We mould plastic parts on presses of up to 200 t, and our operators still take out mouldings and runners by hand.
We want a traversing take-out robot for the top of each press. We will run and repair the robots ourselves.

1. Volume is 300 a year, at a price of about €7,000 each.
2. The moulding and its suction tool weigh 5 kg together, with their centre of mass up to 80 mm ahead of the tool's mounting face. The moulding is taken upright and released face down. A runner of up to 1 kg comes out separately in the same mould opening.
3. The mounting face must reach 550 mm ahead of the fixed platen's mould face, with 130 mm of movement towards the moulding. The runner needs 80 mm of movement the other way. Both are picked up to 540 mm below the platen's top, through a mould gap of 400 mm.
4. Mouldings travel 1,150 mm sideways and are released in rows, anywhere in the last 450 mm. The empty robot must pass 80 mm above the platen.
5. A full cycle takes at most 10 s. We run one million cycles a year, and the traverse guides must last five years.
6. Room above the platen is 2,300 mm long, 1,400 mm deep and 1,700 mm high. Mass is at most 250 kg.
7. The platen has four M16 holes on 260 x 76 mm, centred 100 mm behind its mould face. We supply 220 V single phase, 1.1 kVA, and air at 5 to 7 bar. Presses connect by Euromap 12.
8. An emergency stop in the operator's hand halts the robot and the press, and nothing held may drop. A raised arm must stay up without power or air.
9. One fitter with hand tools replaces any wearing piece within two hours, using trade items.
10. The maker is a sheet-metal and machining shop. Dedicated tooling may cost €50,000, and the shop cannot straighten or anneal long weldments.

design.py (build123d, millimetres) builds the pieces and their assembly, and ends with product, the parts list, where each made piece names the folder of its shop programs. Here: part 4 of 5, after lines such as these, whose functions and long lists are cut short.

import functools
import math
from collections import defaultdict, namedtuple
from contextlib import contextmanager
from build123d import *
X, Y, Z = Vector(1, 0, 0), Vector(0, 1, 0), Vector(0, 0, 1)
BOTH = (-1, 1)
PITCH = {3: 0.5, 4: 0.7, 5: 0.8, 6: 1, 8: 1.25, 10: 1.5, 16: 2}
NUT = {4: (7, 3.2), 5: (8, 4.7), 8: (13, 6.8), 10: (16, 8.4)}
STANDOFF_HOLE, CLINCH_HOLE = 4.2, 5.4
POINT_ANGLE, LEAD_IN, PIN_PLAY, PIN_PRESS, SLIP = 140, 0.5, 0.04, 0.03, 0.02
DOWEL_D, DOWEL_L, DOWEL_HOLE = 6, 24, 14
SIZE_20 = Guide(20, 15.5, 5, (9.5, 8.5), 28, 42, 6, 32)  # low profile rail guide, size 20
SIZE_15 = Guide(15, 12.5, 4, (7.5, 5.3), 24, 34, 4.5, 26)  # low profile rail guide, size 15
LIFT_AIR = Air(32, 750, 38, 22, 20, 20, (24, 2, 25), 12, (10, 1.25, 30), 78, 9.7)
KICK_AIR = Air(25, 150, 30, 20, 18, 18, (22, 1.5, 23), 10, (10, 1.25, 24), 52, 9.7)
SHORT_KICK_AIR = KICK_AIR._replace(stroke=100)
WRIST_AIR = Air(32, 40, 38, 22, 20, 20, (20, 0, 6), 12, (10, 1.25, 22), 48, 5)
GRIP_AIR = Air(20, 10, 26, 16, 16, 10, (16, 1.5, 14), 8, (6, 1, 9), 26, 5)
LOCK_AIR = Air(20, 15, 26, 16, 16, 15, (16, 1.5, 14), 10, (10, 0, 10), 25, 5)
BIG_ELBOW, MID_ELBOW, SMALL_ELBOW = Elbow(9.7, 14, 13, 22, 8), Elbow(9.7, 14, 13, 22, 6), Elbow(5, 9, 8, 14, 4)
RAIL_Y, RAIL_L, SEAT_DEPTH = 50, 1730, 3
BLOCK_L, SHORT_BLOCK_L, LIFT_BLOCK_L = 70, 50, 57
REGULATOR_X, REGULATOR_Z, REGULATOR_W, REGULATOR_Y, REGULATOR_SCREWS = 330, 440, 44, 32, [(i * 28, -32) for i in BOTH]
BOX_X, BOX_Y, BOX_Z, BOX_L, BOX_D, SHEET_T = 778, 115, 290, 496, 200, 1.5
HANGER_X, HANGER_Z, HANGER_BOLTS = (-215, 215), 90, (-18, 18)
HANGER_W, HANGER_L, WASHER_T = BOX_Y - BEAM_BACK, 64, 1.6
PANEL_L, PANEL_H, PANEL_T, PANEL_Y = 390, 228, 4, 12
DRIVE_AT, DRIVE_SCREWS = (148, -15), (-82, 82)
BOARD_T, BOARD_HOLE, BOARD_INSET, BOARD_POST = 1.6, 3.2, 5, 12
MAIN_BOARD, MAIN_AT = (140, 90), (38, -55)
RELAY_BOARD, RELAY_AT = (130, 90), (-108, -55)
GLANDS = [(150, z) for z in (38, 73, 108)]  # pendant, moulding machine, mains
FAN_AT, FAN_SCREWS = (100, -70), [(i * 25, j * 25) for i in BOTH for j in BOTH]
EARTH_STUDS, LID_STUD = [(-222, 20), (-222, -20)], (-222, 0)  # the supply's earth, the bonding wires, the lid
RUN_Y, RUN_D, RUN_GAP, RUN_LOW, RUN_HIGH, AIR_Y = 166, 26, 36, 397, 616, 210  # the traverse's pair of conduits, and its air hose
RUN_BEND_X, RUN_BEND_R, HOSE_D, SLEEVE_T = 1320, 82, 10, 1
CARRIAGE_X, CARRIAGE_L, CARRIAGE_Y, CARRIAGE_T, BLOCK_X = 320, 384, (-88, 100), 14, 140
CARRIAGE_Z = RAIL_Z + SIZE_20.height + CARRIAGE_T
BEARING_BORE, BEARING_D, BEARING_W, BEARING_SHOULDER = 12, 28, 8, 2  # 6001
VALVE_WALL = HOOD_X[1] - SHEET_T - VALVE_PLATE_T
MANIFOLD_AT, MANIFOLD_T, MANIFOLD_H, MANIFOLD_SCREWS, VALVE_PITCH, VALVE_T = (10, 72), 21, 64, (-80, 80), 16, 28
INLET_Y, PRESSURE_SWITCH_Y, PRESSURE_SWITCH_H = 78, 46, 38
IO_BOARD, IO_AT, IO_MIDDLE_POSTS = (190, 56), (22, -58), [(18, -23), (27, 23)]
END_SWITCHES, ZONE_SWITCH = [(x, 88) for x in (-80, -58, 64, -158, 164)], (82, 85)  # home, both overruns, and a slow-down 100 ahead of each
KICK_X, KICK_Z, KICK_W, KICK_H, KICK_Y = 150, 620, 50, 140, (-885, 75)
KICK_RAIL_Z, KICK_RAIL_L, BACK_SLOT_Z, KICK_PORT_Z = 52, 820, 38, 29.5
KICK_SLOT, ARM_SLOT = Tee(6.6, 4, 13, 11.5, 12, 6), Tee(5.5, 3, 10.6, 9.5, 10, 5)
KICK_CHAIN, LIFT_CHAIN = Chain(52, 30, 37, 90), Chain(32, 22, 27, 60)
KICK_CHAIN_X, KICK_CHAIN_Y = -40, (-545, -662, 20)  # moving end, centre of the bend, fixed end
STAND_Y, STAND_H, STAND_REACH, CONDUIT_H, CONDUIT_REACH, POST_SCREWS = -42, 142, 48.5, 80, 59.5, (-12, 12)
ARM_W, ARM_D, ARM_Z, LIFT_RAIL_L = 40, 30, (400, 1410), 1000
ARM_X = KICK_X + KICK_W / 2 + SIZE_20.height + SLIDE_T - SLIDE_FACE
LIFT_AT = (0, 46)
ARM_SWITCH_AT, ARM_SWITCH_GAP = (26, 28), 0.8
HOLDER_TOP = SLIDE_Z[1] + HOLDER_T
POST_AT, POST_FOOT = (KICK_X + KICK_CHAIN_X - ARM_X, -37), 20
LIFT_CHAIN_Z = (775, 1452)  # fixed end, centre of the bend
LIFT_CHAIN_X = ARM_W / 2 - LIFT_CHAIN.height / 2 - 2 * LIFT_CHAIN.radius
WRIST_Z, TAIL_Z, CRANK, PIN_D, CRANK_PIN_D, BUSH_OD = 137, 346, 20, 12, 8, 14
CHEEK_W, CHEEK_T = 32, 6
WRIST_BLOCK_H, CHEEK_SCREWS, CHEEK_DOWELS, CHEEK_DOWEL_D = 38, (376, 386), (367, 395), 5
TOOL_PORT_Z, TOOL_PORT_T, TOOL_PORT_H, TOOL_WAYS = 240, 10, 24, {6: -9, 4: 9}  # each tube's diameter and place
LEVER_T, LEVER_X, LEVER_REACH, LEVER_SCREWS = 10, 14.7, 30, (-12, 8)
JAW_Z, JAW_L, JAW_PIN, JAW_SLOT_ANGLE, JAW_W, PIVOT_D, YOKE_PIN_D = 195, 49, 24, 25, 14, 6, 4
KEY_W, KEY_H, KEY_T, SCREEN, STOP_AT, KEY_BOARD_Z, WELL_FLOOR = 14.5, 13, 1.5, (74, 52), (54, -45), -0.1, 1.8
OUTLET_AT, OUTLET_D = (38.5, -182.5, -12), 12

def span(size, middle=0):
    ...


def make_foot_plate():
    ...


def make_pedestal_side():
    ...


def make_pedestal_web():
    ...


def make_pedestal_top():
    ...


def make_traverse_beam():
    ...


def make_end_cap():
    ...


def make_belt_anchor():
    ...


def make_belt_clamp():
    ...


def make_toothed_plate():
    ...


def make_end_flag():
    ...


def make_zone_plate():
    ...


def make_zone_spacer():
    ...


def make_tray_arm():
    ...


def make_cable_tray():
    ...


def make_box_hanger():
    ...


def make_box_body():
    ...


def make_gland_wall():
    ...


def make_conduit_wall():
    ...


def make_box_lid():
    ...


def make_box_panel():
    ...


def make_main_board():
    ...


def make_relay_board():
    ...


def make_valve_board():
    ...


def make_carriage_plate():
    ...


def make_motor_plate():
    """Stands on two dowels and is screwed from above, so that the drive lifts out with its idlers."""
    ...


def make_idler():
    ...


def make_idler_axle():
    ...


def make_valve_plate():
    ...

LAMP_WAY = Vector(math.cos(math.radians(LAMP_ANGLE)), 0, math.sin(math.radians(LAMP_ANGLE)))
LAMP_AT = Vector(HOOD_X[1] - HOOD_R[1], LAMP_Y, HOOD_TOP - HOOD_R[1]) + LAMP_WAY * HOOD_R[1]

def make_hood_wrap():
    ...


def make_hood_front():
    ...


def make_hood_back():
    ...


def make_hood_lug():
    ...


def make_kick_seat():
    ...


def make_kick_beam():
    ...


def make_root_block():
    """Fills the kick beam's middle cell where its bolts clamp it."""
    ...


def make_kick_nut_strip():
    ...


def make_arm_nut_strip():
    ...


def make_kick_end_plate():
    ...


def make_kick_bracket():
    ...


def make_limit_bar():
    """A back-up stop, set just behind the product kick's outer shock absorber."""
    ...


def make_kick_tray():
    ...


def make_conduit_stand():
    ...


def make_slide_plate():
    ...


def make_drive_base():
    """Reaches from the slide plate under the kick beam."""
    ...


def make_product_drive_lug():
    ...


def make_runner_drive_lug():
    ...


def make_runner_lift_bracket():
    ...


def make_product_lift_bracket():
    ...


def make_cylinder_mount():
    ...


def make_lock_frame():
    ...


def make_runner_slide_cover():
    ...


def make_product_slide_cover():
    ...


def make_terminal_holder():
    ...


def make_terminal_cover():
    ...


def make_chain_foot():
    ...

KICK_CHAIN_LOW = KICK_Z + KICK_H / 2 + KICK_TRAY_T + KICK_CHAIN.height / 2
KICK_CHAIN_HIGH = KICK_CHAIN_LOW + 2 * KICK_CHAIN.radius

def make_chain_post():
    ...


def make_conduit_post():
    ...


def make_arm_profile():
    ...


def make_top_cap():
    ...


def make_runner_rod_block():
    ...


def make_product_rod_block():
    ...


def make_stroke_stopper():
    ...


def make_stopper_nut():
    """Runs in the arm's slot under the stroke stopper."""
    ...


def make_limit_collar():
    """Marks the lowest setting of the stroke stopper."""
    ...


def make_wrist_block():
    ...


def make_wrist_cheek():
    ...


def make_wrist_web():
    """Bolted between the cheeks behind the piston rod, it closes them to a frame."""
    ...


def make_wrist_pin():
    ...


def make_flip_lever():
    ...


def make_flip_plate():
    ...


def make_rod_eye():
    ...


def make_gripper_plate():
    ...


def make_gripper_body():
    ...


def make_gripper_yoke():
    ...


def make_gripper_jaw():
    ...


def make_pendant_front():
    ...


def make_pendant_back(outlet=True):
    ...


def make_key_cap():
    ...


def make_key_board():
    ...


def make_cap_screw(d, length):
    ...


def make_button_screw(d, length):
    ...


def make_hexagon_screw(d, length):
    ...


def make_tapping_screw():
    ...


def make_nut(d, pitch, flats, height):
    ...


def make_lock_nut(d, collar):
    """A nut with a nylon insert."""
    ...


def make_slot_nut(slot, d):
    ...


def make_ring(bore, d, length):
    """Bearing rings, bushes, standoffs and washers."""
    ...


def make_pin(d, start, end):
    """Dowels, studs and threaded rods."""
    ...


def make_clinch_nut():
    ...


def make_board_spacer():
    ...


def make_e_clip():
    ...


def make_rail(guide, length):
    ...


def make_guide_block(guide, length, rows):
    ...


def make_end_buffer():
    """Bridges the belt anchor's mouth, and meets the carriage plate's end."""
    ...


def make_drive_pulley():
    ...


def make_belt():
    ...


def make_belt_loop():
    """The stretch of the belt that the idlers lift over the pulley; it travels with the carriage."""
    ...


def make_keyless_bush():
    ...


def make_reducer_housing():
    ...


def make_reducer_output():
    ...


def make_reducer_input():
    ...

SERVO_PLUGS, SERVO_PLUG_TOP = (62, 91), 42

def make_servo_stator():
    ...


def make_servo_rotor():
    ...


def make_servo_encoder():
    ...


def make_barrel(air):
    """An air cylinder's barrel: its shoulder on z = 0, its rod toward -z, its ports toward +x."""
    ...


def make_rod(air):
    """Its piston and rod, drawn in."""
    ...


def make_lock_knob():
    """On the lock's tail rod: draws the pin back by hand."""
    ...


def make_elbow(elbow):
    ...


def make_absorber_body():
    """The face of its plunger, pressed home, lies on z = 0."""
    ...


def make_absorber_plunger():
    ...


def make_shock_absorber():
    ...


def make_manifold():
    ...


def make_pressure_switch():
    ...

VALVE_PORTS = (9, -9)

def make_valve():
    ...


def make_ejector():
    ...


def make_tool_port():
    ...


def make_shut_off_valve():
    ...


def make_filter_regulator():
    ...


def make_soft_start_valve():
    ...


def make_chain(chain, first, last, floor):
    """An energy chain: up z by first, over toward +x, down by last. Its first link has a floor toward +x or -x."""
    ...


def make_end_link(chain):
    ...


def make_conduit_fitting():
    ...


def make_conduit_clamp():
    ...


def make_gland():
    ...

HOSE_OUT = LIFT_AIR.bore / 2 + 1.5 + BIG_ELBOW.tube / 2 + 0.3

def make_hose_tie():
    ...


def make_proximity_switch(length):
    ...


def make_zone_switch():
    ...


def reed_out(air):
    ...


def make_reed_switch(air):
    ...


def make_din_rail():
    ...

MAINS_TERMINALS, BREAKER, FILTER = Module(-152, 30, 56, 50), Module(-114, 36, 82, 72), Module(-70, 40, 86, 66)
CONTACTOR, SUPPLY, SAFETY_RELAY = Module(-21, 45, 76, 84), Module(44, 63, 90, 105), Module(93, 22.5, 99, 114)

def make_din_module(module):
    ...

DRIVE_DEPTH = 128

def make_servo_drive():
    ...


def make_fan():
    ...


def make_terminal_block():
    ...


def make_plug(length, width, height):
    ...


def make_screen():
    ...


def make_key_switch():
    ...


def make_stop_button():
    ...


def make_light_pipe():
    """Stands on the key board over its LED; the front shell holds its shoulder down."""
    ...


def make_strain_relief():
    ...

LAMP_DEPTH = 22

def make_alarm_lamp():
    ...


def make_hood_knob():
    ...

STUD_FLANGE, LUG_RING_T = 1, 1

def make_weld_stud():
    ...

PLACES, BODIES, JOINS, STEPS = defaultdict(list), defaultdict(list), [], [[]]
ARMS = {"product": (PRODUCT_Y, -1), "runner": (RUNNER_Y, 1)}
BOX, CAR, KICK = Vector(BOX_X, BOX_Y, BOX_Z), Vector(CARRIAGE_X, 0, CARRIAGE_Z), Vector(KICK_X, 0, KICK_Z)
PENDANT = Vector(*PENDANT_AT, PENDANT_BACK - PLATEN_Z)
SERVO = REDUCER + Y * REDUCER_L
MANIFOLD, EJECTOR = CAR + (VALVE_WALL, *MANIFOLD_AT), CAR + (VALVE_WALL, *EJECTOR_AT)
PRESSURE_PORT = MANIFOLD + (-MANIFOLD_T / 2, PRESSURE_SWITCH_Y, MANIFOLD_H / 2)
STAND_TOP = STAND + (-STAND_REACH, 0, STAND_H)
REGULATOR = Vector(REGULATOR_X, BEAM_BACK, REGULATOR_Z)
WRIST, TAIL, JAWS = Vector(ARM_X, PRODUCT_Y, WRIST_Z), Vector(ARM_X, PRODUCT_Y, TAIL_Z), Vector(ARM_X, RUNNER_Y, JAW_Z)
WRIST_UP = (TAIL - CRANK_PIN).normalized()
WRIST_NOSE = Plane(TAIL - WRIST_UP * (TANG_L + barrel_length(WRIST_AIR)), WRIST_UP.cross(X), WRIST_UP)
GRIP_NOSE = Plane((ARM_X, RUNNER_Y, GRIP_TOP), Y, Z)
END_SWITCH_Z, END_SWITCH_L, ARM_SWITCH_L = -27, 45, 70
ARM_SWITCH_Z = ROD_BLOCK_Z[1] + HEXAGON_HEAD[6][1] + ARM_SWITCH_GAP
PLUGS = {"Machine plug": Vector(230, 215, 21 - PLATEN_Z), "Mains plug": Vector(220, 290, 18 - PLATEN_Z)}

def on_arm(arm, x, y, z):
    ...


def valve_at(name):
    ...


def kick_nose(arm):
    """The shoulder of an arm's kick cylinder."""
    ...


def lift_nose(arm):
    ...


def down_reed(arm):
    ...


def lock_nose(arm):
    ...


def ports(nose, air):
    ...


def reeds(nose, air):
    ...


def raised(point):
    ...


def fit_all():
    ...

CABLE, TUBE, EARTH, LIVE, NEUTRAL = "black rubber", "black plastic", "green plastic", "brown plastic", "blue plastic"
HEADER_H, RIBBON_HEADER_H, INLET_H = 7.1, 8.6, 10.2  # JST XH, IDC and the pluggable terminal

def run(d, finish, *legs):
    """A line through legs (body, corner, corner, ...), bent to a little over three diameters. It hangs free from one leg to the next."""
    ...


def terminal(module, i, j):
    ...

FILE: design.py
def on_board(at, x, z, socket=HEADER_H):
    return BOX + (at[0] + x, PANEL_Y + BOARD_POST + BOARD_T + socket, at[1] + z)


def on_drive(z):
    return BOX + (DRIVE_AT[0] - 6, PANEL_Y + PANEL_T + DRIVE_DEPTH, DRIVE_AT[1] + z)


def out_to(point, depth):
    return Vector(point.X, BOX_Y + depth, point.Z)


def jumper(d, finish, a, b, depth):
    return run(d, finish, ("frame", a, out_to(a, depth), out_to(b, depth), b))

# Sockets on the boards, from each board's middle: along the beam, and up or across it
MAIN_SOCKETS = {"supply": (-45, 37), "fan": (-20, 38), "bus": (10, 38), "servo": (42, 38), "pendant": (-43, -38), "relays": (0, -38)}
RELAY_SOCKETS = {"machine": (-20, 37), "contactor": (42, 37), "main": (25, -38), "safety": (-22, -38)}
VALVE_SOCKETS = {"bus": (-74, 22), "air": (-56, 22), "valves": (0, 22), "lamp": (62, 22), "product": (-74, -22), "runner": (-54, -22), "kicks": (-30, -22), "slow": (-2, -22), "traverse": (47, -22)}
KEY_SOCKETS = {"cable": (-2, -40), "stop": (24, -20), "screen": (0, 18)}


def box_wiring():
    lines = []
    for i, finish in zip(BOTH, (LIVE, NEUTRAL)):
        for a, b, j, depth in ((MAINS_TERMINALS, BREAKER, 1, 100), (BREAKER, FILTER, -1, 100), (FILTER, CONTACTOR, 1, 105), (FILTER, SUPPLY, 1, 128)):
            lines.append(jumper(2.8, finish, terminal(a, i, j), terminal(b, i, j), depth + 2 * i))
        lines.append(jumper(2.8, finish, terminal(CONTACTOR, i, -1), on_drive(58 + 4 * i), 160 + 2 * i))
        lines.append(jumper(2.4, "red plastic" if i > 0 else "black plastic", terminal(SUPPLY, i, -1), on_board(MAIN_AT, *MAIN_SOCKETS["supply"], INLET_H) + X * (2.5 * i), 128))
    supply, bond = (BOX + (x, SHEET_T + STUD_FLANGE + LUG_RING_T, z) for x, z in EARTH_STUDS)
    beam, lid = BOX + (HANGER_X[0], SHEET_T + WASHER_T, HANGER_Z + HANGER_BOLTS[0] - 8), BOX + (LID_STUD[0], BOX_D - STUD_FLANGE - LUG_RING_T, LID_STUD[1] - 6)
    for a, b, depth in ((supply + Z * 6, terminal(MAINS_TERMINALS, 0, 1), 80), (bond - X * 6, beam, 40), (bond - Z * 6, on_drive(-68), 158), (bond + X * 6, terminal(FILTER, 0, -1), 88), (terminal(MAINS_TERMINALS, 0, 1), terminal(SUPPLY, 0, 1), 137)):
        lines.append(jumper(2.8, EARTH, a, b, depth))
    lines.append(run(2.8, EARTH, ("frame", bond + Z * 6, out_to(bond + Z * 6, 100), out_to(lid, 150), lid)))
    cord = out_to(terminal(MAINS_TERMINALS, 0, -1), 105)
    for i, finish in zip((-1, 0, 1), (LIVE, EARTH, NEUTRAL)):
        core, end = cord + (2.2 * i, 0, 0 if i else 2), terminal(MAINS_TERMINALS, i, -1)
        lines.append(run(2.8, finish, ("frame", core, core - Y * 10, out_to(end, 70), end)))
    lines.append(jumper(5, CABLE, on_board(MAIN_AT, *MAIN_SOCKETS["servo"]), on_drive(-10), 168))
    lines.append(jumper(5, CABLE, on_board(MAIN_AT, *MAIN_SOCKETS["relays"], RIBBON_HEADER_H), on_board(RELAY_AT, *RELAY_SOCKETS["main"], RIBBON_HEADER_H), 62))
    lines.append(jumper(3.5, CABLE, on_board(RELAY_AT, *RELAY_SOCKETS["contactor"]), terminal(CONTACTOR, 0, -1), 108))
    lines.append(jumper(5, CABLE, on_board(RELAY_AT, *RELAY_SOCKETS["safety"]), terminal(SAFETY_RELAY, -1, -1), 140))
    lines.append(jumper(3.5, CABLE, terminal(SAFETY_RELAY, 1, -1), on_drive(8), 158))
    fan, socket = BOX + (SHEET_T + 25 - BOX_L / 2, FAN_AT[0], FAN_AT[1] + 29), on_board(MAIN_AT, *MAIN_SOCKETS["fan"])
    lines.append(run(3, CABLE, ("frame", socket, out_to(socket, FAN_AT[0]), fan + X * 20, fan)))
    outlet, keys = PENDANT + OUTLET_AT, PENDANT + (*KEY_SOCKETS["cable"], KEY_BOARD_Z - HEADER_H)
    to_pendant = [(330, 120, 120), (240, 120, outlet.Z), (outlet.X + 100, 120, outlet.Z), outlet + (100, -35, 0), outlet + (35, -35, 0), outlet + (-16, 16, 0), (keys.X, outlet.Y + 50, keys.Z - 13), keys - (0, 7, 13), keys]
    inner = (on_board(MAIN_AT, *MAIN_SOCKETS["pendant"]), on_board(RELAY_AT, *RELAY_SOCKETS["machine"]), cord)
    outer = (to_pendant, *[[p + X * 90, p] for p in PLUGS.values()])  # these three leads are 5 m long
    for d, (y, z), start, rest in zip((6, 9, 8), GLANDS, inner, outer):
        lines.append(run(d, CABLE, ("frame", start, out_to(start, y), BOX + (-190, y, z), (rest[0][0] if isinstance(rest[0], tuple) else rest[0].X, BOX_Y + y, BOX_Z + z), *rest)))
    port = PENDANT + (*KEY_SOCKETS["screen"], KEY_BOARD_Z + BOARD_T + 1)
    lines.append(run(0.3, "white plastic", ("frame", port + Y * 3, port + Y * 8, port + (0, 8, 4))))
    stop, socket = PENDANT + (STOP_AT[0] - 7, STOP_AT[1], -15), PENDANT + (*KEY_SOCKETS["stop"], KEY_BOARD_Z - HEADER_H)
    for k in range(6):
        lug, pin = stop + Y * (1.3 * k - 3.25), socket + X * (2.5 * k - 6.25)
        lines.append(run(1.2, "red plastic", ("frame", lug, lug - X * (10 - k), above(pin, lug.Z), pin)))
    return lines


def traverse_run(d, finish, y, before=None, after=None):
    """A line in the loop between the control box and the carriage."""
    start, end, bend = Vector(BOX_X + BOX_L / 2 + 10, y, RUN_LOW), Vector(CARRIAGE_X + VALVE_WALL - 4, y, RUN_HIGH), RUN_BEND_X
    fixed, moving = run(d, finish, ("frame", *(before or [start]), (bend, y, start.Z))), run(d, finish, ("carriage", end + X * 32, *(after or [end])))
    loop = [["carriage", (bend + RUN_BEND_R, y, RUN_LOW + RUN_BEND_R), Z], ["carriage", (bend, y, RUN_LOW + 2 * RUN_BEND_R), -X], ["carriage", (820, y, 571), (-1, 0, 0.08)]]
    return {**fixed, "through": fixed["through"] + loop + moving["through"]}


def on_valve_board(name, dx=0):
    return CAR + IO_AT + (VALVE_SOCKETS[name][0] + dx, VALVE_SOCKETS[name][1], BOARD_POST + BOARD_T + HEADER_H)


def above(point, z):
    return Vector(point.X, point.Y, z)


def traverse_lines():
    front, rear = span(RUN_GAP, RUN_Y)
    lines = [traverse_run(RUN_D - 1, TUBE, y) for y in (front, rear)]
    motor, encoder = (SERVO + (0, y, SERVO_PLUG_TOP) for y in SERVO_PLUGS)
    for d, y, start, end, depth, high in ((8, front, on_drive(25), motor, 180, 672), (6, rear + 4, on_drive(-40), encoder, 170, 668), (7, rear - 4, on_board(MAIN_AT, *MAIN_SOCKETS["bus"]), on_valve_board("bus"), 150, 756)):
        inside = [start, out_to(start, depth), above(out_to(start, depth), RUN_LOW), *[(BOX_X + 110, BOX_Y + depth, RUN_LOW)] * (start.X < BOX_X + 100), (BOX_X + 190, y, RUN_LOW)]
        lines.append(traverse_run(d, CABLE, y, inside, [(430, y, RUN_HIGH), (430, y, high), above(end, high), end]))
    outlet, inlet = REGULATOR + (1.5 * REGULATOR_W + 16, REGULATOR_Y, 0), MANIFOLD + (-MANIFOLD_T / 2, INLET_Y, MANIFOLD_H / 2 + 14)
    hose = [outlet, outlet + X * 60, (BOX_X - 180, AIR_Y, outlet.Z), (BOX_X + 270, AIR_Y, outlet.Z), (BOX_X + 360, AIR_Y, RUN_LOW)]
    return lines + [traverse_run(HOSE_D, TUBE, AIR_Y, hose, [(476, AIR_Y, RUN_HIGH), (476, AIR_Y, 690), above(inlet, 690), inlet])]


def carriage_wiring():
    bridge = lambda d, a, b, z: run(d, CABLE, ("carriage", a, above(a, z), above(b, z), b))
    *ends, inner, outer = [CAR + (x, y, END_SWITCH_Z + END_SWITCH_L) for x, y in END_SWITCHES]
    ends += [CAR + (ZONE_SWITCH[0], ZONE_SWITCH[1] + 10, 10), EJECTOR + (-40, 0, 19)]
    lines = [bridge(3, on_valve_board("traverse", 7.5 * k - 15), end, 733 + 4 * k) for k, end in enumerate(ends)]
    slow = on_valve_board("slow", -3.75)
    lines.append(run(3, CABLE, ("carriage", slow, above(slow, 729), (230, 90, 729), (230, 90, 640), (230, 104, 590), (200, 104, 590), above(inner, 590), inner)))
    lines.append(bridge(3, on_valve_board("slow", 3.75), outer, 753))
    lines.append(bridge(3.5, on_valve_board("air"), PRESSURE_PORT + Z * PRESSURE_SWITCH_H, 724))
    lamp, socket = CAR + LAMP_AT - LAMP_WAY * LAMP_DEPTH, on_valve_board("lamp")
    return lines + [bridge(7, on_valve_board("valves"), MANIFOLD + (-MANIFOLD_T / 2, -70, MANIFOLD_H / 2), 676), run(3.5, CABLE, ("carriage", socket, above(socket, 690), lamp - LAMP_WAY * 25, lamp))]


def valve_port(name, j):
    return valve_at(name) + (-VALVE_T - 8, 0, VALVE_PORTS[j])


def to_root(start, lane, z):
    """From a valve or a socket up over the drive, and to a lane that leaves the hood."""
    if start.Z < CARRIAGE_Z + 25:
        return [start, above(start, z), (start.X, lane, z)]
    rise = start - X * (32 - 0.55 * (start.Z - MANIFOLD.Z))
    return [start, rise, above(rise, z), (rise.X, lane, z)]


def mouth(port, out, way, elbow):
    return port + out * elbow.height + way * (elbow.mouth - 4)


def over_the_arm(arm, y):
    """Up through a lift chain, and down into the arm."""
    at, r, high = functools.partial(on_arm, arm), LIFT_CHAIN.radius - 4, LIFT_CHAIN_Z[1]
    middle = LIFT_CHAIN_X + LIFT_CHAIN.radius
    return [[f"{arm} slide", at(middle - r, y, high), Z], [f"{arm} slide", at(middle, y, high + r), X], [f"{arm} slide", at(middle + r, y, high), -Z]]


def down_the_arm(arm, d, finish, y, before, *after):
    at, x = functools.partial(on_arm, arm), LIFT_CHAIN_X + 4
    rising = run(d, finish, *before[:-1], (*before[-1], at(x, y, LIFT_CHAIN_Z[0] + 10)))
    falling = run(d, finish, (f"{arm} arm", at(5, y, ARM_Z[1]), *after[0]), *after[1:])
    return {**rising, "through": rising["through"] + over_the_arm(arm, y) + falling["through"]}


def slide_ends(arm):
    """The last corners of the lines that end on a slide."""
    at, out = functools.partial(on_arm, arm), Y * ARMS[arm][1]
    low, high = (mouth(p, X, way, BIG_ELBOW) for p, way in zip(ports(lift_nose(arm), LIFT_AIR), (Z, -Z)))
    lock, side = mouth(ports(lock_nose(arm), LOCK_AIR)[0], Z, -out, SMALL_ELBOW), LIFT_AT[1] + HOSE_OUT
    hose = at(HOSE_OUT, LIFT_AT[1], 0)
    return {
        "down": [at(-56, side, 760), at(0, side, 760), at(0, side, 818), at(19, 64, 865), above(hose, 920), above(hose, 1280), above(high, 1305), high],
        "up": [at(-46, 69, 740), at(30.5, 69, 740), above(low, 670), low],
        "lock": [at(-56, -26, 772), at(-56, -26, 512), at(lock.X - ARM_X, -26, lock.Z), lock],
        "signal": [at(-52, 42, 743), at(-90, 42, 743)],
    }


def lift_switch_lines(arm):
    at = functools.partial(on_arm, arm)
    up, down = at(*ARM_SWITCH_AT, ARM_SWITCH_Z + ARM_SWITCH_L), down_reed(arm) + (reed_out(LIFT_AIR), 0, 10)
    return [run(3, CABLE, (f"{arm} slide", at(-90, 54, z), at(-60, 54, z), at(-24, 23, z), at(16, 23, z), above(top, z), top)) for top, z in ((up, 745), (down, 748.5))]


def from_terminals(arm, y):
    at = functools.partial(on_arm, arm)
    return [(f"{arm} slide", at(-90, 61, 739), at(-66, 61, 739), at(-66, y, 739), at(LIFT_CHAIN_X + 4, y, 739))]


def product_lines():
    at, ends = functools.partial(on_arm, "product"), slide_ends("product")

    def by_chain(start, dx, dz, turn, *rest):
        x, lane, r, bend = KICK_X + KICK_CHAIN_X + dx, 152 - dx, KICK_CHAIN.radius - dz, KICK_CHAIN_Y[1]
        low, high = KICK_CHAIN_LOW + dz, KICK_CHAIN_HIGH - dz
        arc = [("product slide", (x, bend + 1, low), (x, bend, low)), ("product slide", (x, bend - r, low + r - 0.3), (x, bend - r, low + r + 0.3))]
        return [("carriage", *to_root(start, lane, low), (x, lane, low), (x, KICK_CHAIN_Y[2], low)), *arc, ("product slide", (x, bend, high), at(x - ARM_X, turn[1], high), at(*turn[:2], high), at(*turn), *rest)]

    lines = [
        run(8, TUBE, *by_chain(valve_port("product lift", 0), -14, -4, (-56, -68, 760), *ends["down"])),
        run(8, TUBE, *by_chain(valve_port("product lift", 1), -5, -4, (-46, -58, 740), *ends["up"])),
        run(4, TUBE, *by_chain(valve_port("locks", 0), 11, -4, (-56, -42, 772), at(-56, -26, 730), *ends["lock"][1:])),
        run(6, CABLE, *by_chain(on_valve_board("product"), -14, 5, (-84, -66, 743), *ends["signal"])),
        *lift_switch_lines("product"),
    ]
    up, back, x = WRIST_UP, WRIST_NOSE.x_dir, LIFT_CHAIN_X + 4
    lower, upper = (mouth(p, back, up, SMALL_ELBOW) for p in ports(WRIST_NOSE, WRIST_AIR))
    for j, y, dx, tail in ((0, -9.8, 0, (upper + up * 6, upper)), (1, -5.7, -8, (upper - X * 8, lower + up * 40 - X * 8, lower + up * 15, lower))):
        feed = by_chain(valve_port("wrist", j), 6 * j - 6, 5, (x, -44 - 5 * j, 757 - 5 * j), at(x, y, 757 - 5 * j))
        lines.append(down_the_arm("product", 4, TUBE, y, feed, (at(5, y, 392), at(dx / 2, -20, 366)), ("wrist cylinder", *tail)))
    socket, second = (WRIST + (-ARM_W / 2 - CHEEK_T - TOOL_PORT_T / 2, y, TOOL_PORT_Z + 2 - WRIST_Z) for y in TOOL_WAYS.values())
    feed = by_chain(valve_port("tool air", 0), 15, 5, (x, -54, 747), at(x, -1.6, 747))
    lines.append(down_the_arm("product", 4, TUBE, -1.6, feed, (at(5, -1.6, 520), at(-4, -4, 490), at(-4, -4, 392), at(-4, -33, 382), at(-34, -33, 325), above(second, 280), second)))
    feed = by_chain(EJECTOR + (-MANIFOLD_T - VALVE_T - 8, 0, 10), 8, 5, (x, -60, 741), at(x, 3.5, 741))
    feed[0] = ("carriage", *feed[0][1:4], (380, 144, KICK_CHAIN_LOW + 5), *feed[0][5:])
    lines.append(down_the_arm("product", 6, TUBE, 3.5, feed, (at(3, 3.5, 1300), at(3, 3.5, 520), at(-3, 3.5, 490), at(-3, 3.5, 385), at(-4, -26, 372), at(-34, -26, 320), above(socket, 275), socket)))
    for k, reed in enumerate(reeds(WRIST_NOSE, WRIST_AIR)):
        aside_way, y = (back + X * 0.6).normalized(), 7.9 + 2.7 * k
        lead = reed + aside_way * reed_out(WRIST_AIR) + up * 10
        tail = (lead + up * 22, lead) if k else (lead + up * 62 + aside_way * 6, lead + up * 22 + aside_way * 6, lead + up * 6, lead)
        lines.append(down_the_arm("product", 2.6, CABLE, y, from_terminals("product", y), (at(5, y, 460), at(5, y - 5, 430), at(5, y - 5, 390), at(5, -19, 376)), ("wrist cylinder", *tail)))
    feed, supply = valve_port("ejector", 0), EJECTOR + (-MANIFOLD_T - VALVE_T - 8, 0, -10)
    return lines + [run(6, TUBE, ("carriage", feed, feed - X * 50, supply - X * 50, supply))]


def runner_lines():
    at, ends = functools.partial(on_arm, "runner"), slide_ends("runner")
    lane = POST_AT[1] + CONDUIT_REACH
    shelf, crown = at(POST_AT[0], lane, HOLDER_TOP + CONDUIT_H), Vector(132, -205, 1115)

    def arch(shift):
        return [("carriage", crown + Y + (shift.X, 0, shift.Y), crown + (shift.X, 0, shift.Y))]

    def by_conduit(start, k, dx, dy, z, *rest):
        foot, level, head = STAND_TOP + (dx, dy, 0), 712 + dy, shelf + (dx, -dy, 0)
        return [("carriage", *to_root(start, 174 + 4.5 * k, level), (foot.X, 174 + 4.5 * k, level), above(foot, level), foot + Z * 70), *arch(Vector(dx, dy)), ("runner slide", head + Z * 70, above(head, z), at(-134, lane, z), *rest)]

    x, port = LIFT_CHAIN_X + 4, mouth(ports(GRIP_NOSE, GRIP_AIR)[0], Y, Z, SMALL_ELBOW)
    reed = reeds(GRIP_NOSE, GRIP_AIR)[0] + (-reed_out(GRIP_AIR), 0, 10)
    return [
        run(RUN_D - 1, TUBE, ("carriage", STAND_TOP + Z * 10, STAND_TOP + Z * 70), *arch(Vector()), ("runner slide", shelf + Z * 70, shelf + Z * 10)),
        run(8, TUBE, *by_conduit(valve_port("runner lift", 0), 0, -5, 3, 760, at(-76, lane, 760), at(-39, LIFT_AT[1] + HOSE_OUT, 760), *ends["down"][1:])),
        run(8, TUBE, *by_conduit(valve_port("runner lift", 1), 2, -3, -5, 741, at(-52, lane, 741), at(-20, 69, 740), *ends["up"][1:])),
        run(4, TUBE, *by_conduit(valve_port("locks", 1), 4, 2, 7, 772, at(-56, lane, 772), *ends["lock"])),
        run(6, CABLE, *by_conduit(on_valve_board("runner"), 5, 4, -6, 745, at(-95, lane, 745), at(-72, 2, 745), at(-40, 2, 745), at(-40, 42, 745), ends["signal"][1] + Z * 2)),
        *lift_switch_lines("runner"),
        down_the_arm("runner", 4, TUBE, -4, by_conduit(valve_port("grip", 0), 6, 7, -1, 766, at(x, lane, 766), at(x, -4, 766)), (at(5, -4, 390), above(port, 335), port)),
        down_the_arm("runner", 2.6, CABLE, 6, from_terminals("runner", 6), (at(5, 6, 390), above(reed, 335), reed)),
    ]


def kick_lines():
    lines = []
    for k, (arm, air) in enumerate(zip(ARMS, (KICK_AIR, SHORT_KICK_AIR))):
        nose = kick_nose(arm)
        for j, port in enumerate(ports(nose, air)):
            end, n = mouth(port, nose.x_dir, Y, BIG_ELBOW), 2 * k + j
            x, lane = end.X + 14 * (1 - j), 112 + 8 * n
            tail = [end] if j else [(x, end.Y + 60, end.Z), end + Y * 20, end]
            lines.append(run(6, TUBE, ("carriage", *to_root(valve_port(f"{arm} kick", j), lane, 686), (x, lane, 686), (x, 82, 686), (x, 10, end.Z), *tail)))
        for j, reed in enumerate(reeds(nose, air)):
            lead, n = reed + nose.x_dir * 3.5 - X * reed_out(air), 2 * k + j
            x, lane, z = 64 + 4 * n, 106 - 4 * n, KICK_Z + 6 - 4 * n
            lines.append(run(3, CABLE, ("carriage", *to_root(on_valve_board("kicks", 5 * n - 7.5), lane, 680), (x, lane, 680), (x, 70, 680), (x, 10, z), (x, lead.Y + 40, z), above(lead, z), lead)))
    return lines


def all_cables():
    lines = box_wiring() + traverse_lines() + carriage_wiring() + product_lines() + runner_lines() + kick_lines()
    return [{**line, "through": [[body, raised(at), way] for body, at, way in line["through"]]} for line in lines]


# ---- The product

S235, DC01, C45, AL6061, AL6063 = "mild steel S235", "steel DC01", "steel C45", "aluminium 6061-T6", "aluminium 6063-T6"
WHITE, GREY, GREEN_GREY = "#c6cbd8 paint", "#8fa1ac paint", "#76898a paint"
SILVER, DARK, ZINC, BLACKENED = "aluminium", "black anodised aluminium", "zinc steel", "blackened steel"
BLACK, BOARD, GUIDE = "black plastic", "green plastic", "blackened steel"
TRAVERSE_GUIDE, KICK_GUIDE, LIFT_GUIDE = "linear guide EG20, rail 1730 with blocks EGH20CA", "linear guide EG20, rail 820 with blocks EGH20SA", "linear guide EG15, rail 1000 with blocks EGH15CA"
BELT = "open timing belt HTD 5M x 25, polyurethane with steel cords, 404 teeth"  # its back may bend round 60
REDUCER_UNIT, SERVO_UNIT = "planetary reducer 9:1, flange 90", "AC servo motor 400 W, 1.27 N m, 3000 rpm, high inertia 0.67 kg cm2, with encoder"
VALVE_UNIT = "valve terminal with five 5/3 closed-centre and four twin 3/2 solenoid valves, outlets for grip and ejector normally open, hand overrides, 24 V 1 W a coil"
SERVICE_UNIT = "air service unit G1/4: lockable shut-off and exhaust valve, filter regulator with gauge, soft-start valve"
LIFT_ABSORBER = "hydraulic shock absorber M20 x 1.5, 30 stroke, 50 J, with return spring and end stop"
CYLINDERS = {
    "Product kick": "air cylinder 25 x 150",
    "Runner kick": "air cylinder 25 x 100",
    "Lift": "air cylinder 32 x 750 with end cushions",
    "Lock": "air lock cylinder 20 x 15 with release knob, spring extended with 50 to 58 N",
    "Wrist": "air cylinder 32 x 40 with rear eye",
    "Grip": "air cylinder 20 x 10, spring extended",
}


def threads(part):
    listed = [{"male": h.male, "d": h.d, "pitch": h.pitch, "from": h.at, "to": Vector(h.at) + Vector(h.way) * h.depth} for h in (part.holes if part else []) if h.pitch]
    return {"threads": listed} if listed else {}


def made(folder, material, finish, part=None):
    return {"folder": folder, "material": material, "finish": finish, **threads(part)}


def bought(name, finish, material, grams, part=None):
    return {"bought": name, "finish": finish, "material": material, "grams": grams, **threads(part)}


def joint(name, kind, on, moves, at, axis, limits=None, **more):
    return {"name": name, "type": kind, "on": on, "moves": moves, "at": raised(at), "axis": axis, **({"range": limits} if limits else {}), **more}


def air_drive(name, cylinder, k, rated, peak, speed):
    """Rated at 5 bar and peak at 7 bar, on the weaker side of the piston."""
    return {"joint": name, "by": [f"{cylinder} barrel-{k}", f"{cylinder} rod-{k}"], "rated": rated, "peak": peak, "speed": speed}


if __name__ == "__main__":
    fit_all()
    assembly = Compound(children=[
        *[place * make_foot_plate() for place in PLACES["Foot plate"]],  # Foot plate
        *[place * make_pedestal_web() for place in PLACES["Pedestal web"]],  # Pedestal web
        *[place * make_pedestal_side() for place in PLACES["Pedestal side"]],  # Pedestal side
        *[place * make_pedestal_top() for place in PLACES["Pedestal top"]],  # Pedestal top
        *[place * make_traverse_beam() for place in PLACES["Traverse beam"]],  # Traverse beam
        *[place * make_end_cap() for place in PLACES["End cap"]],  # End cap
        *[place * make_belt_anchor() for place in PLACES["Belt anchor"]],  # Belt anchor
        *[place * make_belt_clamp() for place in PLACES["Belt clamp"]],  # Belt clamp
        *[place * make_toothed_plate() for place in PLACES["Toothed plate"]],  # Toothed plate
        *[place * make_end_flag() for place in PLACES["End flag"]],  # End flag
        *[place * make_zone_plate() for place in PLACES["Zone plate"]],  # Zone plate
        *[place * make_zone_spacer() for place in PLACES["Zone spacer"]],  # Zone spacer
        *[place * make_tray_arm() for place in PLACES["Tray arm"]],  # Tray arm
        *[place * make_cable_tray() for place in PLACES["Cable tray"]],  # Cable tray
        *[place * make_box_hanger() for place in PLACES["Box hanger"]],  # Box hanger
        *[place * make_box_body() for place in PLACES["Box body"]],  # Box body
        *[place * make_gland_wall() for place in PLACES["Gland wall"]],  # Gland wall
        *[place * make_conduit_wall() for place in PLACES["Conduit wall"]],  # Conduit wall
        *[place * make_box_lid() for place in PLACES["Box lid"]],  # Box lid
        *[place * make_box_panel() for place in PLACES["Box panel"]],  # Box panel
        *[place * make_main_board() for place in PLACES["Main board"]],  # Main board
        *[place * make_relay_board() for place in PLACES["Relay board"]],  # Relay board
        *[place * make_valve_board() for place in PLACES["Valve board"]],  # Valve board
        *[place * make_carriage_plate() for place in PLACES["Carriage plate"]],  # Carriage plate
        *[place * make_motor_plate() for place in PLACES["Motor plate"]],  # Motor plate
        *[place * make_idler() for place in PLACES["Idler"]],  # Idler
        *[place * make_idler_axle() for place in PLACES["Idler axle"]],  # Idler axle
        *[place * make_valve_plate() for place in PLACES["Valve plate"]],  # Valve plate
        *[place * make_hood_wrap() for place in PLACES["Hood wrap"]],  # Hood wrap
        *[place * make_hood_front() for place in PLACES["Hood front"]],  # Hood front
        *[place * make_hood_back() for place in PLACES["Hood back"]],  # Hood back
        *[place * make_hood_lug() for place in PLACES["Hood lug"]],  # Hood lug
        *[place * make_kick_seat() for place in PLACES["Kick seat"]],  # Kick seat
        *[place * make_kick_beam() for place in PLACES["Kick beam"]],  # Kick beam
        *[place * make_root_block() for place in PLACES["Root block"]],  # Root block
        *[place * make_kick_nut_strip() for place in PLACES["Kick nut strip"]],  # Kick nut strip
        *[place * make_kick_end_plate() for place in PLACES["Kick end plate"]],  # Kick end plate
        *[place * make_kick_bracket() for place in PLACES["Kick bracket"]],  # Kick bracket
        *[place * make_limit_bar() for place in PLACES["Limit bar"]],  # Limit bar
        *[place * make_kick_tray() for place in PLACES["Kick tray"]],  # Kick tray
        *[place * make_conduit_stand() for place in PLACES["Conduit stand"]],  # Conduit stand
        *[place * make_slide_plate() for place in PLACES["Slide plate"]],  # Slide plate
        *[place * make_drive_base() for place in PLACES["Drive base"]],  # Drive base
        *[place * make_product_drive_lug() for place in PLACES["Product drive lug"]],  # Product drive lug
        *[place * make_runner_drive_lug() for place in PLACES["Runner drive lug"]],  # Runner drive lug
        *[place * make_product_lift_bracket() for place in PLACES["Product lift bracket"]],  # Product lift bracket
        *[place * make_runner_lift_bracket() for place in PLACES["Runner lift bracket"]],  # Runner lift bracket
        *[place * make_cylinder_mount() for place in PLACES["Cylinder mount"]],  # Cylinder mount
        *[place * make_lock_frame() for place in PLACES["Lock frame"]],  # Lock frame
        *[place * make_product_slide_cover() for place in PLACES["Product slide cover"]],  # Product slide cover
        *[place * make_runner_slide_cover() for place in PLACES["Runner slide cover"]],  # Runner slide cover
        *[place * make_terminal_holder() for place in PLACES["Terminal holder"]],  # Terminal holder
        *[place * make_terminal_cover() for place in PLACES["Terminal cover"]],  # Terminal cover
        *[place * make_chain_foot() for place in PLACES["Chain foot"]],  # Chain foot
        *[place * make_chain_post() for place in PLACES["Chain post"]],  # Chain post
        *[place * make_conduit_post() for place in PLACES["Conduit post"]],  # Conduit post
        *[place * make_arm_profile() for place in PLACES["Arm profile"]],  # Arm profile
        *[place * make_arm_nut_strip() for place in PLACES["Arm nut strip"]],  # Arm nut strip
        *[place * make_top_cap() for place in PLACES["Top cap"]],  # Top cap
        *[place * make_product_rod_block() for place in PLACES["Product rod block"]],  # Product rod block
        *[place * make_runner_rod_block() for place in PLACES["Runner rod block"]],  # Runner rod block
        *[place * make_stroke_stopper() for place in PLACES["Stroke stopper"]],  # Stroke stopper
        *[place * make_stopper_nut() for place in PLACES["Stopper nut"]],  # Stopper nut
        *[place * make_limit_collar() for place in PLACES["Limit collar"]],  # Limit collar
        *[place * make_wrist_block() for place in PLACES["Wrist block"]],  # Wrist block
        *[place * make_wrist_cheek() for place in PLACES["Wrist cheek"]],  # Wrist cheek
        *[place * make_wrist_web() for place in PLACES["Wrist web"]],  # Wrist web
        *[place * make_wrist_pin() for place in PLACES["Wrist pin"]],  # Wrist pin
        *[place * make_flip_lever() for place in PLACES["Flip lever"]],  # Flip lever
        *[place * make_flip_plate() for place in PLACES["Flip plate"]],  # Flip plate
        *[place * make_rod_eye() for place in PLACES["Rod eye"]],  # Rod eye
        *[place * make_gripper_plate() for place in PLACES["Gripper plate"]],  # Gripper plate
        *[place * make_gripper_body() for place in PLACES["Gripper body"]],  # Gripper body
        *[place * make_gripper_yoke() for place in PLACES["Gripper yoke"]],  # Gripper yoke
        *[place * make_gripper_jaw() for place in PLACES["Gripper jaw"]],  # Gripper jaw
        *[place * make_pendant_front() for place in PLACES["Pendant front"]],  # Pendant front
        *[place * make_pendant_back() for place in PLACES["Pendant back"]],  # Pendant back
        *[place * make_key_cap() for place in PLACES["White key"]],  # White key
        *[place * make_key_cap() for place in PLACES["Yellow key"]],  # Yellow key
        *[place * make_key_board() for place in PLACES["Key board"]],  # Key board
        *[place * make_rail(SIZE_20, RAIL_L) for place in PLACES["Traverse rail"]],  # Traverse rail
        *[place * make_guide_block(SIZE_20, BLOCK_L, BOTH) for place in PLACES["Traverse block"]],  # Traverse block
        *[place * make_rail(SIZE_20, KICK_RAIL_L) for place in PLACES["Kick rail"]],  # Kick rail
        *[place * make_guide_block(SIZE_20, SHORT_BLOCK_L, (0,)) for place in PLACES["Kick block"]],  # Kick block
        *[place * make_rail(SIZE_15, LIFT_RAIL_L) for place in PLACES["Lift rail"]],  # Lift rail
        *[place * make_guide_block(SIZE_15, LIFT_BLOCK_L, BOTH) for place in PLACES["Lift block"]],  # Lift block
        *[place * make_end_buffer() for place in PLACES["End buffer"]],  # End buffer
        *[place * make_belt() for place in PLACES["Belt"]],  # Belt
        *[place * make_belt_loop() for place in PLACES["Belt loop"]],  # Belt loop
        *[place * make_drive_pulley() for place in PLACES["Drive pulley"]],  # Drive pulley
        *[place * make_keyless_bush() for place in PLACES["Keyless bush"]],  # Keyless bush
        *[place * make_reducer_housing() for place in PLACES["Reducer housing"]],  # Reducer housing
        *[place * make_reducer_output() for place in PLACES["Reducer output"]],  # Reducer output
        *[place * make_reducer_input() for place in PLACES["Reducer input"]],  # Reducer input
        *[place * make_servo_stator() for place in PLACES["Servo stator"]],  # Servo stator
        *[place * make_servo_rotor() for place in PLACES["Servo rotor"]],  # Servo rotor
        *[place * make_servo_encoder() for place in PLACES["Servo encoder"]],  # Servo encoder
        *[place * make_ring(17.3, BEARING_D, BEARING_W) for place in PLACES["Bearing outer ring"]],  # Bearing outer ring
        *[place * make_ring(BEARING_BORE, 17.1, BEARING_W) for place in PLACES["Bearing inner ring"]],  # Bearing inner ring
        *[place * make_barrel(KICK_AIR) for place in PLACES["Product kick barrel"]],  # Product kick barrel
        *[place * make_rod(KICK_AIR) for place in PLACES["Product kick rod"]],  # Product kick rod
        *[place * make_barrel(SHORT_KICK_AIR) for place in PLACES["Runner kick barrel"]],  # Runner kick barrel
        *[place * make_rod(SHORT_KICK_AIR) for place in PLACES["Runner kick rod"]],  # Runner kick rod
        *[place * make_barrel(LIFT_AIR) for place in PLACES["Lift barrel"]],  # Lift barrel
        *[place * make_rod(LIFT_AIR) for place in PLACES["Lift rod"]],  # Lift rod
        *[place * make_barrel(LOCK_AIR) for place in PLACES["Lock barrel"]],  # Lock barrel
        *[place * make_rod(LOCK_AIR) for place in PLACES["Lock rod"]],  # Lock rod
        *[place * make_lock_knob() for place in PLACES["Lock knob"]],  # Lock knob
        *[place * make_barrel(WRIST_AIR) for place in PLACES["Wrist barrel"]],  # Wrist barrel
        *[place * make_rod(WRIST_AIR) for place in PLACES["Wrist rod"]],  # Wrist rod
        *[place * make_barrel(GRIP_AIR) for place in PLACES["Grip barrel"]],  # Grip barrel
        *[place * make_rod(GRIP_AIR) for place in PLACES["Grip rod"]],  # Grip rod
        *[place * make_elbow(BIG_ELBOW) for place in PLACES["Elbow fitting"]],  # Elbow fitting
        *[place * make_elbow(MID_ELBOW) for place in PLACES["Medium elbow fitting"]],  # Medium elbow fitting
        *[place * make_elbow(SMALL_ELBOW) for place in PLACES["Small elbow fitting"]],  # Small elbow fitting
        *[place * make_elbow(SMALL_ELBOW) for place in PLACES["Plain elbow fitting"]],  # Plain elbow fitting
        *[place * make_shock_absorber() for place in PLACES["Shock absorber"]],  # Shock absorber
        *[place * make_absorber_body() for place in PLACES["Absorber body"]],  # Absorber body
        *[place * make_absorber_plunger() for place in PLACES["Absorber plunger"]],  # Absorber plunger
        *[place * make_manifold() for place in PLACES["Valve manifold"]],  # Valve manifold
        *[place * make_valve() for place in PLACES["Solenoid valve"]],  # Solenoid valve
        *[place * make_pressure_switch() for place in PLACES["Pressure switch"]],  # Pressure switch
        *[place * make_ejector() for place in PLACES["Vacuum ejector"]],  # Vacuum ejector
        *[place * make_shut_off_valve() for place in PLACES["Shut-off valve"]],  # Shut-off valve
        *[place * make_filter_regulator() for place in PLACES["Filter regulator"]],  # Filter regulator
        *[place * make_soft_start_valve() for place in PLACES["Soft start valve"]],  # Soft start valve
        *[place * make_chain(LIFT_CHAIN, LIFT_CHAIN_Z[1] - LIFT_CHAIN_Z[0], 0, -1) for place in PLACES["Lift chain"]],  # Lift chain
        *[place * make_end_link(LIFT_CHAIN) for place in PLACES["Lift chain end"]],  # Lift chain end
        *[place * make_chain(KICK_CHAIN, KICK_CHAIN_Y[0] - KICK_CHAIN_Y[1], KICK_CHAIN_Y[2] - KICK_CHAIN_Y[1], 1) for place in PLACES["Kick chain"]],  # Kick chain
        *[place * make_end_link(KICK_CHAIN) for place in PLACES["Kick chain end"]],  # Kick chain end
        *[place * make_conduit_fitting() for place in PLACES["Conduit fitting"]],  # Conduit fitting
        *[place * make_conduit_clamp() for place in PLACES["Conduit clamp"]],  # Conduit clamp
        *[place * make_gland() for place in PLACES["Gland"]],  # Gland
        *[place * make_hose_tie() for place in PLACES["Hose tie"]],  # Hose tie
        *[place * make_proximity_switch(END_SWITCH_L) for place in PLACES["End switch"]],  # End switch
        *[place * make_proximity_switch(ARM_SWITCH_L) for place in PLACES["Arm switch"]],  # Arm switch
        *[place * make_zone_switch() for place in PLACES["Zone switch"]],  # Zone switch
        *[place * make_reed_switch(KICK_AIR) for place in PLACES["Kick reed switch"]],  # Kick reed switch
        *[place * make_reed_switch(LIFT_AIR) for place in PLACES["Lift reed switch"]],  # Lift reed switch
        *[place * make_reed_switch(WRIST_AIR) for place in PLACES["Wrist reed switch"]],  # Wrist reed switch
        *[place * make_reed_switch(GRIP_AIR) for place in PLACES["Grip reed switch"]],  # Grip reed switch
        *[place * make_din_rail() for place in PLACES["DIN rail"]],  # DIN rail

        *[place * make_din_module(MAINS_TERMINALS) for place in PLACES["Mains terminals"]],  # Mains terminals
        *[place * make_din_module(BREAKER) for place in PLACES["Circuit breaker"]],  # Circuit breaker
        *[place * make_din_module(FILTER) for place in PLACES["Mains filter"]],  # Mains filter
        *[place * make_din_module(CONTACTOR) for place in PLACES["Contactor"]],  # Contactor
        *[place * make_din_module(SUPPLY) for place in PLACES["Power supply"]],  # Power supply
        *[place * make_din_module(SAFETY_RELAY) for place in PLACES["Safety relay"]],  # Safety relay
        *[place * make_servo_drive() for place in PLACES["Servo drive"]],  # Servo drive
        *[place * make_fan() for place in PLACES["Fan"]],  # Fan
        *[place * make_terminal_block() for place in PLACES["Terminal block"]],  # Terminal block
        *[place * make_plug(110, 56, 42) for place in PLACES["Machine plug"]],  # Machine plug
        *[place * make_plug(70, 36, 36) for place in PLACES["Mains plug"]],  # Mains plug
        *[place * make_screen() for place in PLACES["Screen"]],  # Screen
        *[place * make_key_switch() for place in PLACES["Key switch"]],  # Key switch
        *[place * make_stop_button() for place in PLACES["Stop button"]],  # Stop button
        *[place * make_nut(16, 1, 19, 4) for place in PLACES["Stop button nut"]],  # Stop button nut
        *[place * make_light_pipe() for place in PLACES["Light pipe"]],  # Light pipe
        *[place * make_strain_relief() for place in PLACES["Strain relief"]],  # Strain relief
        *[place * make_alarm_lamp() for place in PLACES["Alarm lamp"]],  # Alarm lamp
        *[place * make_hood_knob() for place in PLACES["Hood knob"]],  # Hood knob
        *[place * make_slot_nut(KICK_SLOT, 6) for place in PLACES["Slot nut M6"]],  # Slot nut M6
        *[place * make_slot_nut(ARM_SLOT, 5) for place in PLACES["Slot nut M5"]],  # Slot nut M5
        *[place * make_nut(16, 1.5, 20, 4) for place in PLACES["Lock nut M16"]],  # Lock nut M16
        *[place * make_nut(20, 1.5, 26, 7) for place in PLACES["Lock nut M20"]],  # Lock nut M20
        *[place * make_nut(22, 1.5, 27, 7) for place in PLACES["Lock nut M22"]],  # Lock nut M22
        *[place * make_nut(24, 2, 32, 8) for place in PLACES["Lock nut M24"]],  # Lock nut M24
        *[place * make_nut(25, 1.5, 30, 5) for place in PLACES["Lock nut M25"]],  # Lock nut M25
        *[place * make_board_spacer() for place in PLACES["Board spacer"]],  # Board spacer
        *[place * make_ring(5.3, 10, LUG_RING_T) for place in PLACES["Earth lug"]],  # Earth lug
        *[place * make_nut(8, 1, 13, 4) for place in PLACES["Switch nut M8"]],  # Switch nut M8
        *[place * make_nut(10, 1.25, 16, 5) for place in PLACES["Rod nut M10"]],  # Rod nut M10
        *[place * make_nut(5, PITCH[5], *NUT[5]) for place in PLACES["Nut M5"]],  # Nut M5
        *[place * make_nut(8, PITCH[8], *NUT[8]) for place in PLACES["Nut M8"]],  # Nut M8
        *[place * make_ring(6.4, 12, WASHER_T) for place in PLACES["Washer M6"]],  # Washer M6
        *[place * make_clinch_nut() for place in PLACES["Clinch nut M4"]],  # Clinch nut M4
        *[place * make_nut(5, PITCH[5], 10, PANEL_Y - SHEET_T) for place in PLACES["Weld boss M5"]],  # Weld boss M5
        *[place * make_ring(3, STANDOFF_HOLE, BOARD_POST) for place in PLACES["Standoff M3"]],  # Standoff M3
        *[place * make_weld_stud() for place in PLACES["Earth stud"]],  # Earth stud
        *[place * make_pin(8, -70, 0) for place in PLACES["Tension rod M8x70"]],  # Tension rod M8x70
        *[place * make_pin(DOWEL_D, 0, DOWEL_L) for place in PLACES["Dowel 6x24"]],  # Dowel 6x24
        *[place * make_pin(CHEEK_DOWEL_D, 0, 16) for place in PLACES["Dowel 5x16"]],  # Dowel 5x16
        *[place * make_pin(CRANK_PIN_D, 0, 36) for place in PLACES["Crank pin"]],  # Crank pin
        *[place * make_pin(YOKE_PIN_D, 0, JAW_W) for place in PLACES["Yoke pin"]],  # Yoke pin
        *[place * make_e_clip() for place in PLACES["E clip"]],  # E clip
        *[place * make_tapping_screw() for place in PLACES["Tapping screw"]],  # Tapping screw
        *[place * make_cap_screw(16, 35) for place in PLACES["Platen bolt M16x35"]],  # Platen bolt M16x35
        *[place * make_ring(PIN_D + SLIP, BUSH_OD + PIN_PRESS, LEVER_T) for place in PLACES["Pivot bush"]],  # Pivot bush
        *[place * make_tool_port() for place in PLACES["Tool port"]],  # Tool port
        *[place * make_ring(8.4, 16, WASHER_T) for place in PLACES["Beam earth lug"]],  # Beam earth lug
        *[place * make_ring(8.4, 16, WASHER_T) for place in PLACES["Washer M8"]],  # Washer M8
        *[place * make_lock_nut(4, 1.8) for place in PLACES["Nyloc nut M4"]],  # Nyloc nut M4
        *[place * make_lock_nut(10, 3) for place in PLACES["Nyloc nut M10"]],  # Nyloc nut M10
        *[place * make_cap_screw(3, 16) for place in PLACES["Screw M3x16"]],  # Screw M3x16
        *[place * make_cap_screw(3, 40) for place in PLACES["Screw M3x40"]],  # Screw M3x40
        *[place * make_cap_screw(4, 12) for place in PLACES["Screw M4x12"]],  # Screw M4x12
        *[place * make_cap_screw(4, 16) for place in PLACES["Screw M4x16"]],  # Screw M4x16
        *[place * make_cap_screw(4, 20) for place in PLACES["Screw M4x20"]],  # Screw M4x20
        *[place * make_cap_screw(4, 25) for place in PLACES["Screw M4x25"]],  # Screw M4x25
        *[place * make_cap_screw(4, 50) for place in PLACES["Screw M4x50"]],  # Screw M4x50
        *[place * make_cap_screw(5, 12) for place in PLACES["Screw M5x12"]],  # Screw M5x12
        *[place * make_cap_screw(5, 16) for place in PLACES["Screw M5x16"]],  # Screw M5x16
        *[place * make_cap_screw(5, 20) for place in PLACES["Screw M5x20"]],  # Screw M5x20
        *[place * make_cap_screw(5, 25) for place in PLACES["Screw M5x25"]],  # Screw M5x25
        *[place * make_cap_screw(5, 40) for place in PLACES["Screw M5x40"]],  # Screw M5x40
        *[place * make_cap_screw(5, 45) for place in PLACES["Screw M5x45"]],  # Screw M5x45
        *[place * make_cap_screw(5, 50) for place in PLACES["Screw M5x50"]],  # Screw M5x50
        *[place * make_cap_screw(6, 12) for place in PLACES["Screw M6x12"]],  # Screw M6x12
        *[place * make_cap_screw(6, 16) for place in PLACES["Screw M6x16"]],  # Screw M6x16
        *[place * make_cap_screw(6, 20) for place in PLACES["Screw M6x20"]],  # Screw M6x20
        *[place * make_cap_screw(6, 25) for place in PLACES["Screw M6x25"]],  # Screw M6x25
        *[place * make_cap_screw(6, 30) for place in PLACES["Screw M6x30"]],  # Screw M6x30
        *[place * make_cap_screw(8, 20) for place in PLACES["Screw M8x20"]],  # Screw M8x20
        *[place * make_cap_screw(8, 25) for place in PLACES["Screw M8x25"]],  # Screw M8x25
        *[place * make_cap_screw(8, 55) for place in PLACES["Screw M8x55"]],  # Screw M8x55
        *[place * make_cap_screw(10, 25) for place in PLACES["Screw M10x25"]],  # Screw M10x25
        *[place * make_cap_screw(10, 70) for place in PLACES["Screw M10x70"]],  # Screw M10x70
        *[place * make_hexagon_screw(6, 12) for place in PLACES["Hexagon screw M6x12"]],  # Hexagon screw M6x12
        *[place * make_hexagon_screw(6, 20) for place in PLACES["Hexagon screw M6x20"]],  # Hexagon screw M6x20
        *[place * make_button_screw(3, 6) for place in PLACES["Button screw M3x6"]],  # Button screw M3x6
        *[place * make_button_screw(4, 6) for place in PLACES["Button screw M4x6"]],  # Button screw M4x6
        *[place * make_button_screw(4, 8) for place in PLACES["Button screw M4x8"]],  # Button screw M4x8
        *[place * make_button_screw(4, 10) for place in PLACES["Button screw M4x10"]],  # Button screw M4x10
        *[place * make_button_screw(4, 12) for place in PLACES["Button screw M4x12"]],  # Button screw M4x12
        *[place * make_button_screw(4, 16) for place in PLACES["Button screw M4x16"]],  # Button screw M4x16
    ])

    product = {
        "name": "Traversing take-out robot for injection moulding machines",
        "yearly": 300,
        "pieces": {
            "Foot plate": made("foot_plate", S235, WHITE),
            "Pedestal web": made("pedestal_web", S235, WHITE),
            "Pedestal side": made("pedestal_side", S235, WHITE),
            "Pedestal top": made("pedestal_top", S235, WHITE),
            "Traverse beam": made("traverse_beam", S235, WHITE),
            "End cap": made("end_cap", "ABS", BLACK),
            "Belt anchor": made("belt_anchor", AL6061, WHITE),
            "Belt clamp": made("belt_clamp", AL6061, SILVER),
            "Toothed plate": made("toothed_plate", AL6061, SILVER),
            "End flag": made("end_flag", S235, ZINC),
            "Zone plate": made("zone_plate", S235, ZINC),
            "Zone spacer": made("zone_spacer", AL6061, SILVER),
            "Tray arm": made("tray_arm", S235, WHITE),
            "Cable tray": made("cable_tray", DC01, WHITE),
            "Box hanger": made("box_hanger", S235, WHITE),
            "Box body": made("box_body", DC01, GREY),
            "Gland wall": made("gland_wall", DC01, GREY),
            "Conduit wall": made("conduit_wall", DC01, GREY),
            "Box lid": made("box_lid", DC01, GREY),
            "Box panel": made("box_panel", S235, ZINC),
            "Main board": made("main_board", "FR4", BOARD),
            "Relay board": made("relay_board", "FR4", BOARD),
            "Valve board": made("valve_board", "FR4", BOARD),
            "Carriage plate": made("carriage_plate", S235, BLACKENED, make_carriage_plate()),
            "Motor plate": made("motor_plate", S235, BLACKENED),
            "Idler": made("idler", C45, BLACKENED),
            "Idler axle": made("idler_axle", C45, BLACKENED, make_idler_axle()),
            "Valve plate": made("valve_plate", S235, WHITE),
            "Hood wrap": made("hood_wrap", DC01, WHITE),
            "Hood front": made("hood_front", DC01, WHITE),
            "Hood back": made("hood_back", DC01, WHITE),
            "Hood lug": made("hood_lug", S235, ZINC),
            "Kick seat": made("kick_seat", AL6061, DARK),
            "Kick beam": made("kick_beam", AL6063, SILVER),
            "Root block": made("root_block", AL6061, SILVER),
            "Kick nut strip": made("kick_nut_strip", S235, ZINC),
            "Kick end plate": made("kick_end_plate", AL6061, GREEN_GREY),
            "Kick bracket": made("kick_bracket", AL6061, SILVER, make_kick_bracket()),
            "Limit bar": made("limit_bar", S235, ZINC),
            "Kick tray": made("kick_tray", DC01, WHITE),
            "Conduit stand": made("conduit_stand", S235, WHITE),
            "Slide plate": made("slide_plate", AL6061, DARK),
            "Drive base": made("drive_base", AL6061, SILVER),
            "Product drive lug": made("product_drive_lug", AL6061, SILVER, make_product_drive_lug()),
            "Runner drive lug": made("runner_drive_lug", AL6061, SILVER, make_runner_drive_lug()),
            "Product lift bracket": made("product_lift_bracket", AL6061, DARK),
            "Runner lift bracket": made("runner_lift_bracket", AL6061, DARK),
            "Cylinder mount": made("cylinder_mount", AL6061, SILVER, make_cylinder_mount()),
            "Lock frame": made("lock_frame", AL6061, DARK, make_lock_frame()),
            "Product slide cover": made("product_slide_cover", DC01, WHITE),
            "Runner slide cover": made("runner_slide_cover", DC01, WHITE),
            "Terminal holder": made("terminal_holder", S235, BLACKENED),
            "Terminal cover": made("terminal_cover", DC01, WHITE),
            "Chain foot": made("chain_foot", DC01, WHITE),
            "Chain post": made("chain_post", S235, WHITE),
            "Conduit post": made("conduit_post", S235, WHITE),
            "Arm profile": made("arm_profile", AL6063, SILVER),
            "Arm nut strip": made("arm_nut_strip", S235, ZINC),
            "Top cap": made("top_cap", DC01, WHITE),
            "Product rod block": made("product_rod_block", AL6061, DARK, make_product_rod_block()),
            "Runner rod block": made("runner_rod_block", AL6061, DARK, make_runner_rod_block()),
            "Stroke stopper": made("stroke_stopper", AL6061, SILVER),
            "Stopper nut": made("stopper_nut", S235, ZINC),
            "Limit collar": made("limit_collar", AL6061, DARK),
            "Wrist block": made("wrist_block", AL6061, SILVER),
            "Wrist cheek": made("wrist_cheek", AL6061, SILVER),
            "Wrist web": made("wrist_web", AL6061, SILVER),
            "Wrist pin": made("wrist_pin", C45, BLACKENED),
            "Flip lever": made("flip_lever", AL6061, SILVER),
            "Flip plate": made("flip_plate", AL6061, SILVER),
            "Rod eye": made("rod_eye", C45, BLACKENED, make_rod_eye()),
            "Gripper plate": made("gripper_plate", AL6061, SILVER),
            "Gripper body": made("gripper_body", AL6061, SILVER, make_gripper_body()),
